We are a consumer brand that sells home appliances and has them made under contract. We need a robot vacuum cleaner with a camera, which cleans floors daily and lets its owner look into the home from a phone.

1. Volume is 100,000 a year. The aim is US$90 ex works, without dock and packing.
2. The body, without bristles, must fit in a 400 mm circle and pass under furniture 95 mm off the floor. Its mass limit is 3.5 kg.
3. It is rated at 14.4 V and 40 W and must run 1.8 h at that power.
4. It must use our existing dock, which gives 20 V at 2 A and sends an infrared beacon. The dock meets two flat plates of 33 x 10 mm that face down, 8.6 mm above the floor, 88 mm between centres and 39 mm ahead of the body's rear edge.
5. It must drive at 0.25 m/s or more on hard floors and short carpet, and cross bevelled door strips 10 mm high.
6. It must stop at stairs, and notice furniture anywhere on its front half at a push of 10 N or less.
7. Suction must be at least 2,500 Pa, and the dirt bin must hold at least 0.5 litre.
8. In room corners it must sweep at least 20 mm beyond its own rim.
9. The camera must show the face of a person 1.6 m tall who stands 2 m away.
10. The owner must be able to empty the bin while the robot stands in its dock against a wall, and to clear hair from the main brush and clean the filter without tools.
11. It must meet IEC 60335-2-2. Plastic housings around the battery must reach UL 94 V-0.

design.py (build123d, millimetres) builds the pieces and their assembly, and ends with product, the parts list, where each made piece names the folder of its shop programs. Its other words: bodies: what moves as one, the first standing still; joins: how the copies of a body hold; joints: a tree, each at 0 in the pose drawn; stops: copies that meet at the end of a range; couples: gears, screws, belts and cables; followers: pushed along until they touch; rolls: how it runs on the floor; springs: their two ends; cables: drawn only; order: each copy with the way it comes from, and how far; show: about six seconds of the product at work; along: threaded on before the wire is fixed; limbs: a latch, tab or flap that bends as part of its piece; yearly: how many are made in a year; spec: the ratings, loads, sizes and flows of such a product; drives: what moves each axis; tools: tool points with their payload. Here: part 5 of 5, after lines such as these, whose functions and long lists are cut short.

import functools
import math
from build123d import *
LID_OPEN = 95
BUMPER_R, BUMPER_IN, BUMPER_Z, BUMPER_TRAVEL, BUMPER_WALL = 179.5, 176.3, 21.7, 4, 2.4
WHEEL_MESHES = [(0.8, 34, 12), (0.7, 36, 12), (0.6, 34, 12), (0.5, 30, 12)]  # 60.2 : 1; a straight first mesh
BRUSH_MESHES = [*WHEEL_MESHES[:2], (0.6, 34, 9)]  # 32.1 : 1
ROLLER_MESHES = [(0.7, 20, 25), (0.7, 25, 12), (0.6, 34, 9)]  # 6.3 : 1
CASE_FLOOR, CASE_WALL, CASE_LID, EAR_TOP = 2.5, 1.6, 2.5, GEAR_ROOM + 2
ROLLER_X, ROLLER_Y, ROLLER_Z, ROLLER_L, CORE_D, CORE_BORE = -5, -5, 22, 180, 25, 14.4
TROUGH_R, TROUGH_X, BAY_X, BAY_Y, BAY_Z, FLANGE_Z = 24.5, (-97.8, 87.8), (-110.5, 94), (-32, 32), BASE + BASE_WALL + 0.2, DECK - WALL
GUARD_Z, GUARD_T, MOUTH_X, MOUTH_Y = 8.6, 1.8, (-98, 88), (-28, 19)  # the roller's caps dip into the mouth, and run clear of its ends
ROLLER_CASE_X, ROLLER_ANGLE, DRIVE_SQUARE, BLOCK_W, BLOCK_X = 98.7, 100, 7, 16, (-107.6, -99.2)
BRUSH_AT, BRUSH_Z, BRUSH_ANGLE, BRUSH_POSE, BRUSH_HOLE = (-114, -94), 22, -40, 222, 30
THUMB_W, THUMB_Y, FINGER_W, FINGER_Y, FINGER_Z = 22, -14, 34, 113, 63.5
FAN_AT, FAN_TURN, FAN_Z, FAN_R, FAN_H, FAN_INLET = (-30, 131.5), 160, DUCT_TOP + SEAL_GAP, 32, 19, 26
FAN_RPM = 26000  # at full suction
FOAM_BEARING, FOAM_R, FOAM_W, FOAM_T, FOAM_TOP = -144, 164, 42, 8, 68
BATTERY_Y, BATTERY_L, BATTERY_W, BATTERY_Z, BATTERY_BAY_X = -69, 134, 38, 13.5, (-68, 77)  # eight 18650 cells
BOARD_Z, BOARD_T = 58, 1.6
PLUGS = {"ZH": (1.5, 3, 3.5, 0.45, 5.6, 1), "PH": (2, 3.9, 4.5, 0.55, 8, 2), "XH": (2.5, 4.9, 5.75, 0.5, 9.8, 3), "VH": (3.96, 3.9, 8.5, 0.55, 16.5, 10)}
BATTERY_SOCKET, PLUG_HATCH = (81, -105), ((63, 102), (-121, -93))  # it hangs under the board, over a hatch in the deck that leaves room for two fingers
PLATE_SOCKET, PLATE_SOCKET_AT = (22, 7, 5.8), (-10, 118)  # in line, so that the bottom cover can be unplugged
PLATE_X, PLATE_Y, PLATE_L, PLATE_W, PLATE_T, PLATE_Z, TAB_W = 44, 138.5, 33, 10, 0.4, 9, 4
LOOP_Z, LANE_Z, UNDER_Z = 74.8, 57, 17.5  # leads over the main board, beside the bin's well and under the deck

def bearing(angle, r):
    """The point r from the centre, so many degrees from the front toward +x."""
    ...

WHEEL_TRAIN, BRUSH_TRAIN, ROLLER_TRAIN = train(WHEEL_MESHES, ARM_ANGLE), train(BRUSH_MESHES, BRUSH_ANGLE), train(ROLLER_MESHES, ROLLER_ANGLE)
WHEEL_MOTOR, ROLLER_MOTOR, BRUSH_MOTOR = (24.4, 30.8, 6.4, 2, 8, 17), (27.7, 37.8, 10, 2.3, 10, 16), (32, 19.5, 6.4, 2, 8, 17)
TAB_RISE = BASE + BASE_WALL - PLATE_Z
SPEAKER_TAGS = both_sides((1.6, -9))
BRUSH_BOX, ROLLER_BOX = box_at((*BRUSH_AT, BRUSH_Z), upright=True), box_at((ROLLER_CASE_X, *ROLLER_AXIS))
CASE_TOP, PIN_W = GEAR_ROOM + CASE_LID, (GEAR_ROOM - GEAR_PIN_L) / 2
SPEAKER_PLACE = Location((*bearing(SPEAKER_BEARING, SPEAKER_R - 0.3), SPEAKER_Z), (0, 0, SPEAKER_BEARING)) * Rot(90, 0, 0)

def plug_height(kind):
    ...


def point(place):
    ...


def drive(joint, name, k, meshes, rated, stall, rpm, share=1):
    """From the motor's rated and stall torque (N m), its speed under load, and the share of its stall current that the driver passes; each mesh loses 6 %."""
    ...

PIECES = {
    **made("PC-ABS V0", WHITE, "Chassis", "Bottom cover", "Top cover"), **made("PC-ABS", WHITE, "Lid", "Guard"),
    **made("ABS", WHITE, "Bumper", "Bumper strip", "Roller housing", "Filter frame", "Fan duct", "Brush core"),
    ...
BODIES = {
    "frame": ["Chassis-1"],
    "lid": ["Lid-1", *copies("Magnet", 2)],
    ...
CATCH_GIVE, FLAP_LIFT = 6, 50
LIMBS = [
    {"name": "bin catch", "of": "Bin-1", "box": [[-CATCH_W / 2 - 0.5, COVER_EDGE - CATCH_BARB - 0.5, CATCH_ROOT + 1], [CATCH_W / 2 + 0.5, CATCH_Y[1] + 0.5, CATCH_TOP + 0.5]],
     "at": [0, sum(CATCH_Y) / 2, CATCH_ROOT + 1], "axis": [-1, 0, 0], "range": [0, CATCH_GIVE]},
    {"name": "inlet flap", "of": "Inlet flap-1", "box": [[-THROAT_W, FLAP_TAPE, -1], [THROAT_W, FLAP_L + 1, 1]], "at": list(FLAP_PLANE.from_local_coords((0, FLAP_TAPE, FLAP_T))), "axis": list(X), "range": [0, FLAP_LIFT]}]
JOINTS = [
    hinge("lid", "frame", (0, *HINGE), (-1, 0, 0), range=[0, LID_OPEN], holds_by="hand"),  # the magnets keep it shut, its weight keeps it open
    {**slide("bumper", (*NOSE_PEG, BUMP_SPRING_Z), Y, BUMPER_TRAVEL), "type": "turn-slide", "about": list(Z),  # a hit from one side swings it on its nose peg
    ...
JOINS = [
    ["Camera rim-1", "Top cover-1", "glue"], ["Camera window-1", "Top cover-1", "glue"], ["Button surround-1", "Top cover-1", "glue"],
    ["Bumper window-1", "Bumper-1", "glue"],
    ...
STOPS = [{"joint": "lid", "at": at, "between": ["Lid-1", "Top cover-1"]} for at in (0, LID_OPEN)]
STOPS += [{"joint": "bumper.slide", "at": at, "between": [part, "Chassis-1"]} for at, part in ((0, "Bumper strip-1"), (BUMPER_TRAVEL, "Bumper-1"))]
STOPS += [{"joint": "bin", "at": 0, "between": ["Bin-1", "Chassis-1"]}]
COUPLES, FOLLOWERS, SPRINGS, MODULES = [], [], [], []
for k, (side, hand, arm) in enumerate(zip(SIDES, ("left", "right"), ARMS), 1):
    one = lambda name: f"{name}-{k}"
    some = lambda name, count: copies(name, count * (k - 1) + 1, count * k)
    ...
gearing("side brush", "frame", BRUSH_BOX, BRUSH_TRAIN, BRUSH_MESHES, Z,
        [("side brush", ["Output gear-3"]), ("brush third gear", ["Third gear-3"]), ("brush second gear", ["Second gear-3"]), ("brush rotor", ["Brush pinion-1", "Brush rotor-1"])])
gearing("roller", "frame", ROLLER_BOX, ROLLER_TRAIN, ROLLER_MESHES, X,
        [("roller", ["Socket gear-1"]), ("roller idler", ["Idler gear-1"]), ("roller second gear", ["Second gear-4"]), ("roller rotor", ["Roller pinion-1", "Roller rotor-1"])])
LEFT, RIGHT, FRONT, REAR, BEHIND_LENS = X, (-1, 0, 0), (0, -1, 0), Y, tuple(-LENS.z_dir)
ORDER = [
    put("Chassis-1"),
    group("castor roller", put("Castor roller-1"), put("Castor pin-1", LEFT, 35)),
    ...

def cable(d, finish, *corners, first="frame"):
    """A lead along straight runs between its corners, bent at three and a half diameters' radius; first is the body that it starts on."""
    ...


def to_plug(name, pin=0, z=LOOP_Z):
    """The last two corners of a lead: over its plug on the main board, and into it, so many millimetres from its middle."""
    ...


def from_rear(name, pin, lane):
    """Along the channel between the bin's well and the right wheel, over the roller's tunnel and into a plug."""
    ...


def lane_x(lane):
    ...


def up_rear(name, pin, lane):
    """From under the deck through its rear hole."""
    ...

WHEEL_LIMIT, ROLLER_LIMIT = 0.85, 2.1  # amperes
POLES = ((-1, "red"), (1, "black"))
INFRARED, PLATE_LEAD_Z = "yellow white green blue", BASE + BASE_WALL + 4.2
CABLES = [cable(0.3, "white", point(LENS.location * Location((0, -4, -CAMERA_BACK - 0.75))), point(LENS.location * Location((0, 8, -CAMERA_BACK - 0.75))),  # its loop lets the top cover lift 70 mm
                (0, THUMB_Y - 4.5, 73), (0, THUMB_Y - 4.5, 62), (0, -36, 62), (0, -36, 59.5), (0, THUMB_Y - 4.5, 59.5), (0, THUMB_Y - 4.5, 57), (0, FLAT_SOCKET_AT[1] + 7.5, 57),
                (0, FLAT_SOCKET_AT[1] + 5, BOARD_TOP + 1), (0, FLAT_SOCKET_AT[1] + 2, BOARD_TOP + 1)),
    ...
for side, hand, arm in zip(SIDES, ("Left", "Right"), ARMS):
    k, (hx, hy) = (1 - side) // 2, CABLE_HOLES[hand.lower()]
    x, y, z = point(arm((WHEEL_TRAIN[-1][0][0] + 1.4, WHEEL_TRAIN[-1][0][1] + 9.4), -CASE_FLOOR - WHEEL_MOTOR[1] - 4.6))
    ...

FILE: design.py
for pin, colour in POLES:
    x, y, z = point(ROLLER_BOX(ROLLER_TRAIN[-1][0], -CASE_FLOOR, ROLLER_ANGLE) * Location((0, pin * ROLLER_MOTOR[0] / 3, -ROLLER_MOTOR[1] - 2)))
    over = to_plug("Roller", pin)
    CABLES.append(cable(1.3, colour, (x, y, z), (over[0][0], y, z), (over[0][0], -34, LOOP_Z), *over))
    x, y, z = point(BRUSH_BOX(BRUSH_TRAIN[-1][0], CASE_TOP, BRUSH_ANGLE, True) * Location((0, pin * BRUSH_MOTOR[0] / 3, -BRUSH_MOTOR[1] - 1.5)))
    over = to_plug("Side brush", -pin)
    CABLES.append(cable(1.1, colour, (x, y, z), (-94, over[0][1], z), (-94, over[0][1], LOOP_Z), *over))
    x, y, z = point(SPEAKER_PLACE * Location((*SPEAKER_TAGS[pin > 0], -3.7)))
    CABLES.append(cable(0.9, colour, (x, y, z), (x - 8, y - 10, z), (80, 101.5, 66 + pin * 0.6), (30, 101.5, 66 + pin * 0.6), (22, FINGER_Y + 4, 75.5 + pin * 0.6),
                        (-22, FINGER_Y + 4, 75.5 + pin * 0.6), (-30, 100.5, 74 + pin * 0.6), (-70, 101.5, 66 + pin * 0.6), (lane_x(6.5 + pin / 2), 101.5, 62 + pin * 0.6), (lane_x(6.5 + pin / 2), 80, 58 + pin), *from_rear("Speaker", pin, 6.5 + pin / 2)))
    x, (sx, sy), half = -pin * (PLATE_X + PLATE_L / 2 - 2), PLATE_SOCKET_AT, PLATE_SOCKET[0] / 2
    y, z = sy + 1.25 * pin, PLATE_LEAD_Z
    CABLES.append(cable(1.3, colour, (x, PLATE_Y, PLATE_Z + TAB_RISE + PLATE_T), (x, PLATE_Y, UNDER_Z + 1), (x * 0.7, 129 + pin, UNDER_Z + 1), (sx + half + 20, 129 + pin, z), (sx + half + 20, y, z), (sx + half, y, z)))
    CABLES.append(cable(1.3, colour, (sx - half, y, z), (-32, y, z), (-32 - pin, 48 + pin, UNDER_Z + 3), (-52 + pin, 48 + pin, UNDER_Z + 3), (-52 + pin, 93 + pin, UNDER_Z + 3), *up_rear("Charge", 2.5 * pin, 3.5 + pin / 2)))
for k, colour in enumerate(("red", "white", "black"), -1):  # the white one is the thermistor's; the pack is laid in first and plugged afterwards
    (x, y), lane, high = (BATTERY_SOCKET[0], BATTERY_SOCKET[1] + PLUGS["VH"][0] * k), BATTERY_L / 2 + 6.3, BATTERY_Z + 22
    CABLES.append(cable(1.7, colour, (BATTERY_L / 2, BATTERY_Y + 9 - 2.5 * k, high), (lane, BATTERY_Y + 9 - 2.5 * k, high), (lane, BATTERY_Y + 9 - 2.5 * k, UNDER_Z + 2 * k), (lane, -91, UNDER_Z + 2 * k),
                        (x, y, UNDER_Z + 2 * k), (x, y, BOARD_Z - plug_height("Battery"))))

product = {
    "name": "Robot vacuum cleaner with camera",
    "yearly": 100000,
    "pieces": PIECES, "bodies": BODIES, "joins": JOINS, "joints": JOINTS, "stops": STOPS, "couples": COUPLES, "followers": FOLLOWERS, "springs": SPRINGS, "limbs": LIMBS,
    "drives": [drive("left wheel", "Wheel", 1, WHEEL_MESHES, 0.005, 0.02, 4950, WHEEL_LIMIT / 1.3), drive("right wheel", "Wheel", 2, WHEEL_MESHES, 0.005, 0.02, 4950, WHEEL_LIMIT / 1.3),
               drive("roller", "Roller", 1, ROLLER_MESHES, 0.01, 0.05, 7600, ROLLER_LIMIT / 4.3), drive("side brush", "Brush", 1, BRUSH_MESHES, 0.0014, 0.007, 4700),
               {"joint": "fan", "by": ["Fan-1", "Fan impeller-1"], "rated": 0.0063, "peak": 0.0105, "speed": 6 * FAN_RPM}],
    "tools": [{"on": "Bin-1", "at": [0, 50, 45], "payload_kg": 0.2}],
    "rolls": {"along": list(FRONT), "wheels": [["left wheel", "Tyre-1"], ["right wheel", "Tyre-2"], ["castor roller", "Castor roller-1"]]},
    "cables": CABLES,
    "order": ORDER,
    "show": [{"move": {"roll": 400, "side brush": 1080, "roller": 2160, "fan": -3600}, "seconds": 3, "steady": True}, {"move": {"bumper.slide": BUMPER_TRAVEL}, "seconds": 0.3},
             {"move": {"bumper.slide": 0, "roll": 300, "castor swivel": 180}, "seconds": 1}, {"move": {"lid": LID_OPEN}, "seconds": 1}, {"move": {"bin catch": CATCH_GIVE}, "seconds": 0.2},
             {"move": {"bin": 60}, "seconds": 0.7}, {"move": {"bin": 0}, "seconds": 0.5}, {"move": {"bin catch": 0}, "seconds": 0.1}, {"move": {"lid": 0}, "seconds": 0.8}],
    "spec": {"size": [360, 360, 84], "grams": 3000, "volts": 14.4, "watts": 40, "run_hours": 1.8,
             "flows": [{"of": "air", "in": [ROLLER_X + 10, MOUTH_Y[1] - 2, BAY_Z + 3], "out": [*bearing(FOAM_BEARING, FOAM_R - 3), FAN_Z + FAN_H / 2], "open": {"inlet flap": FLAP_LIFT}}]},
}
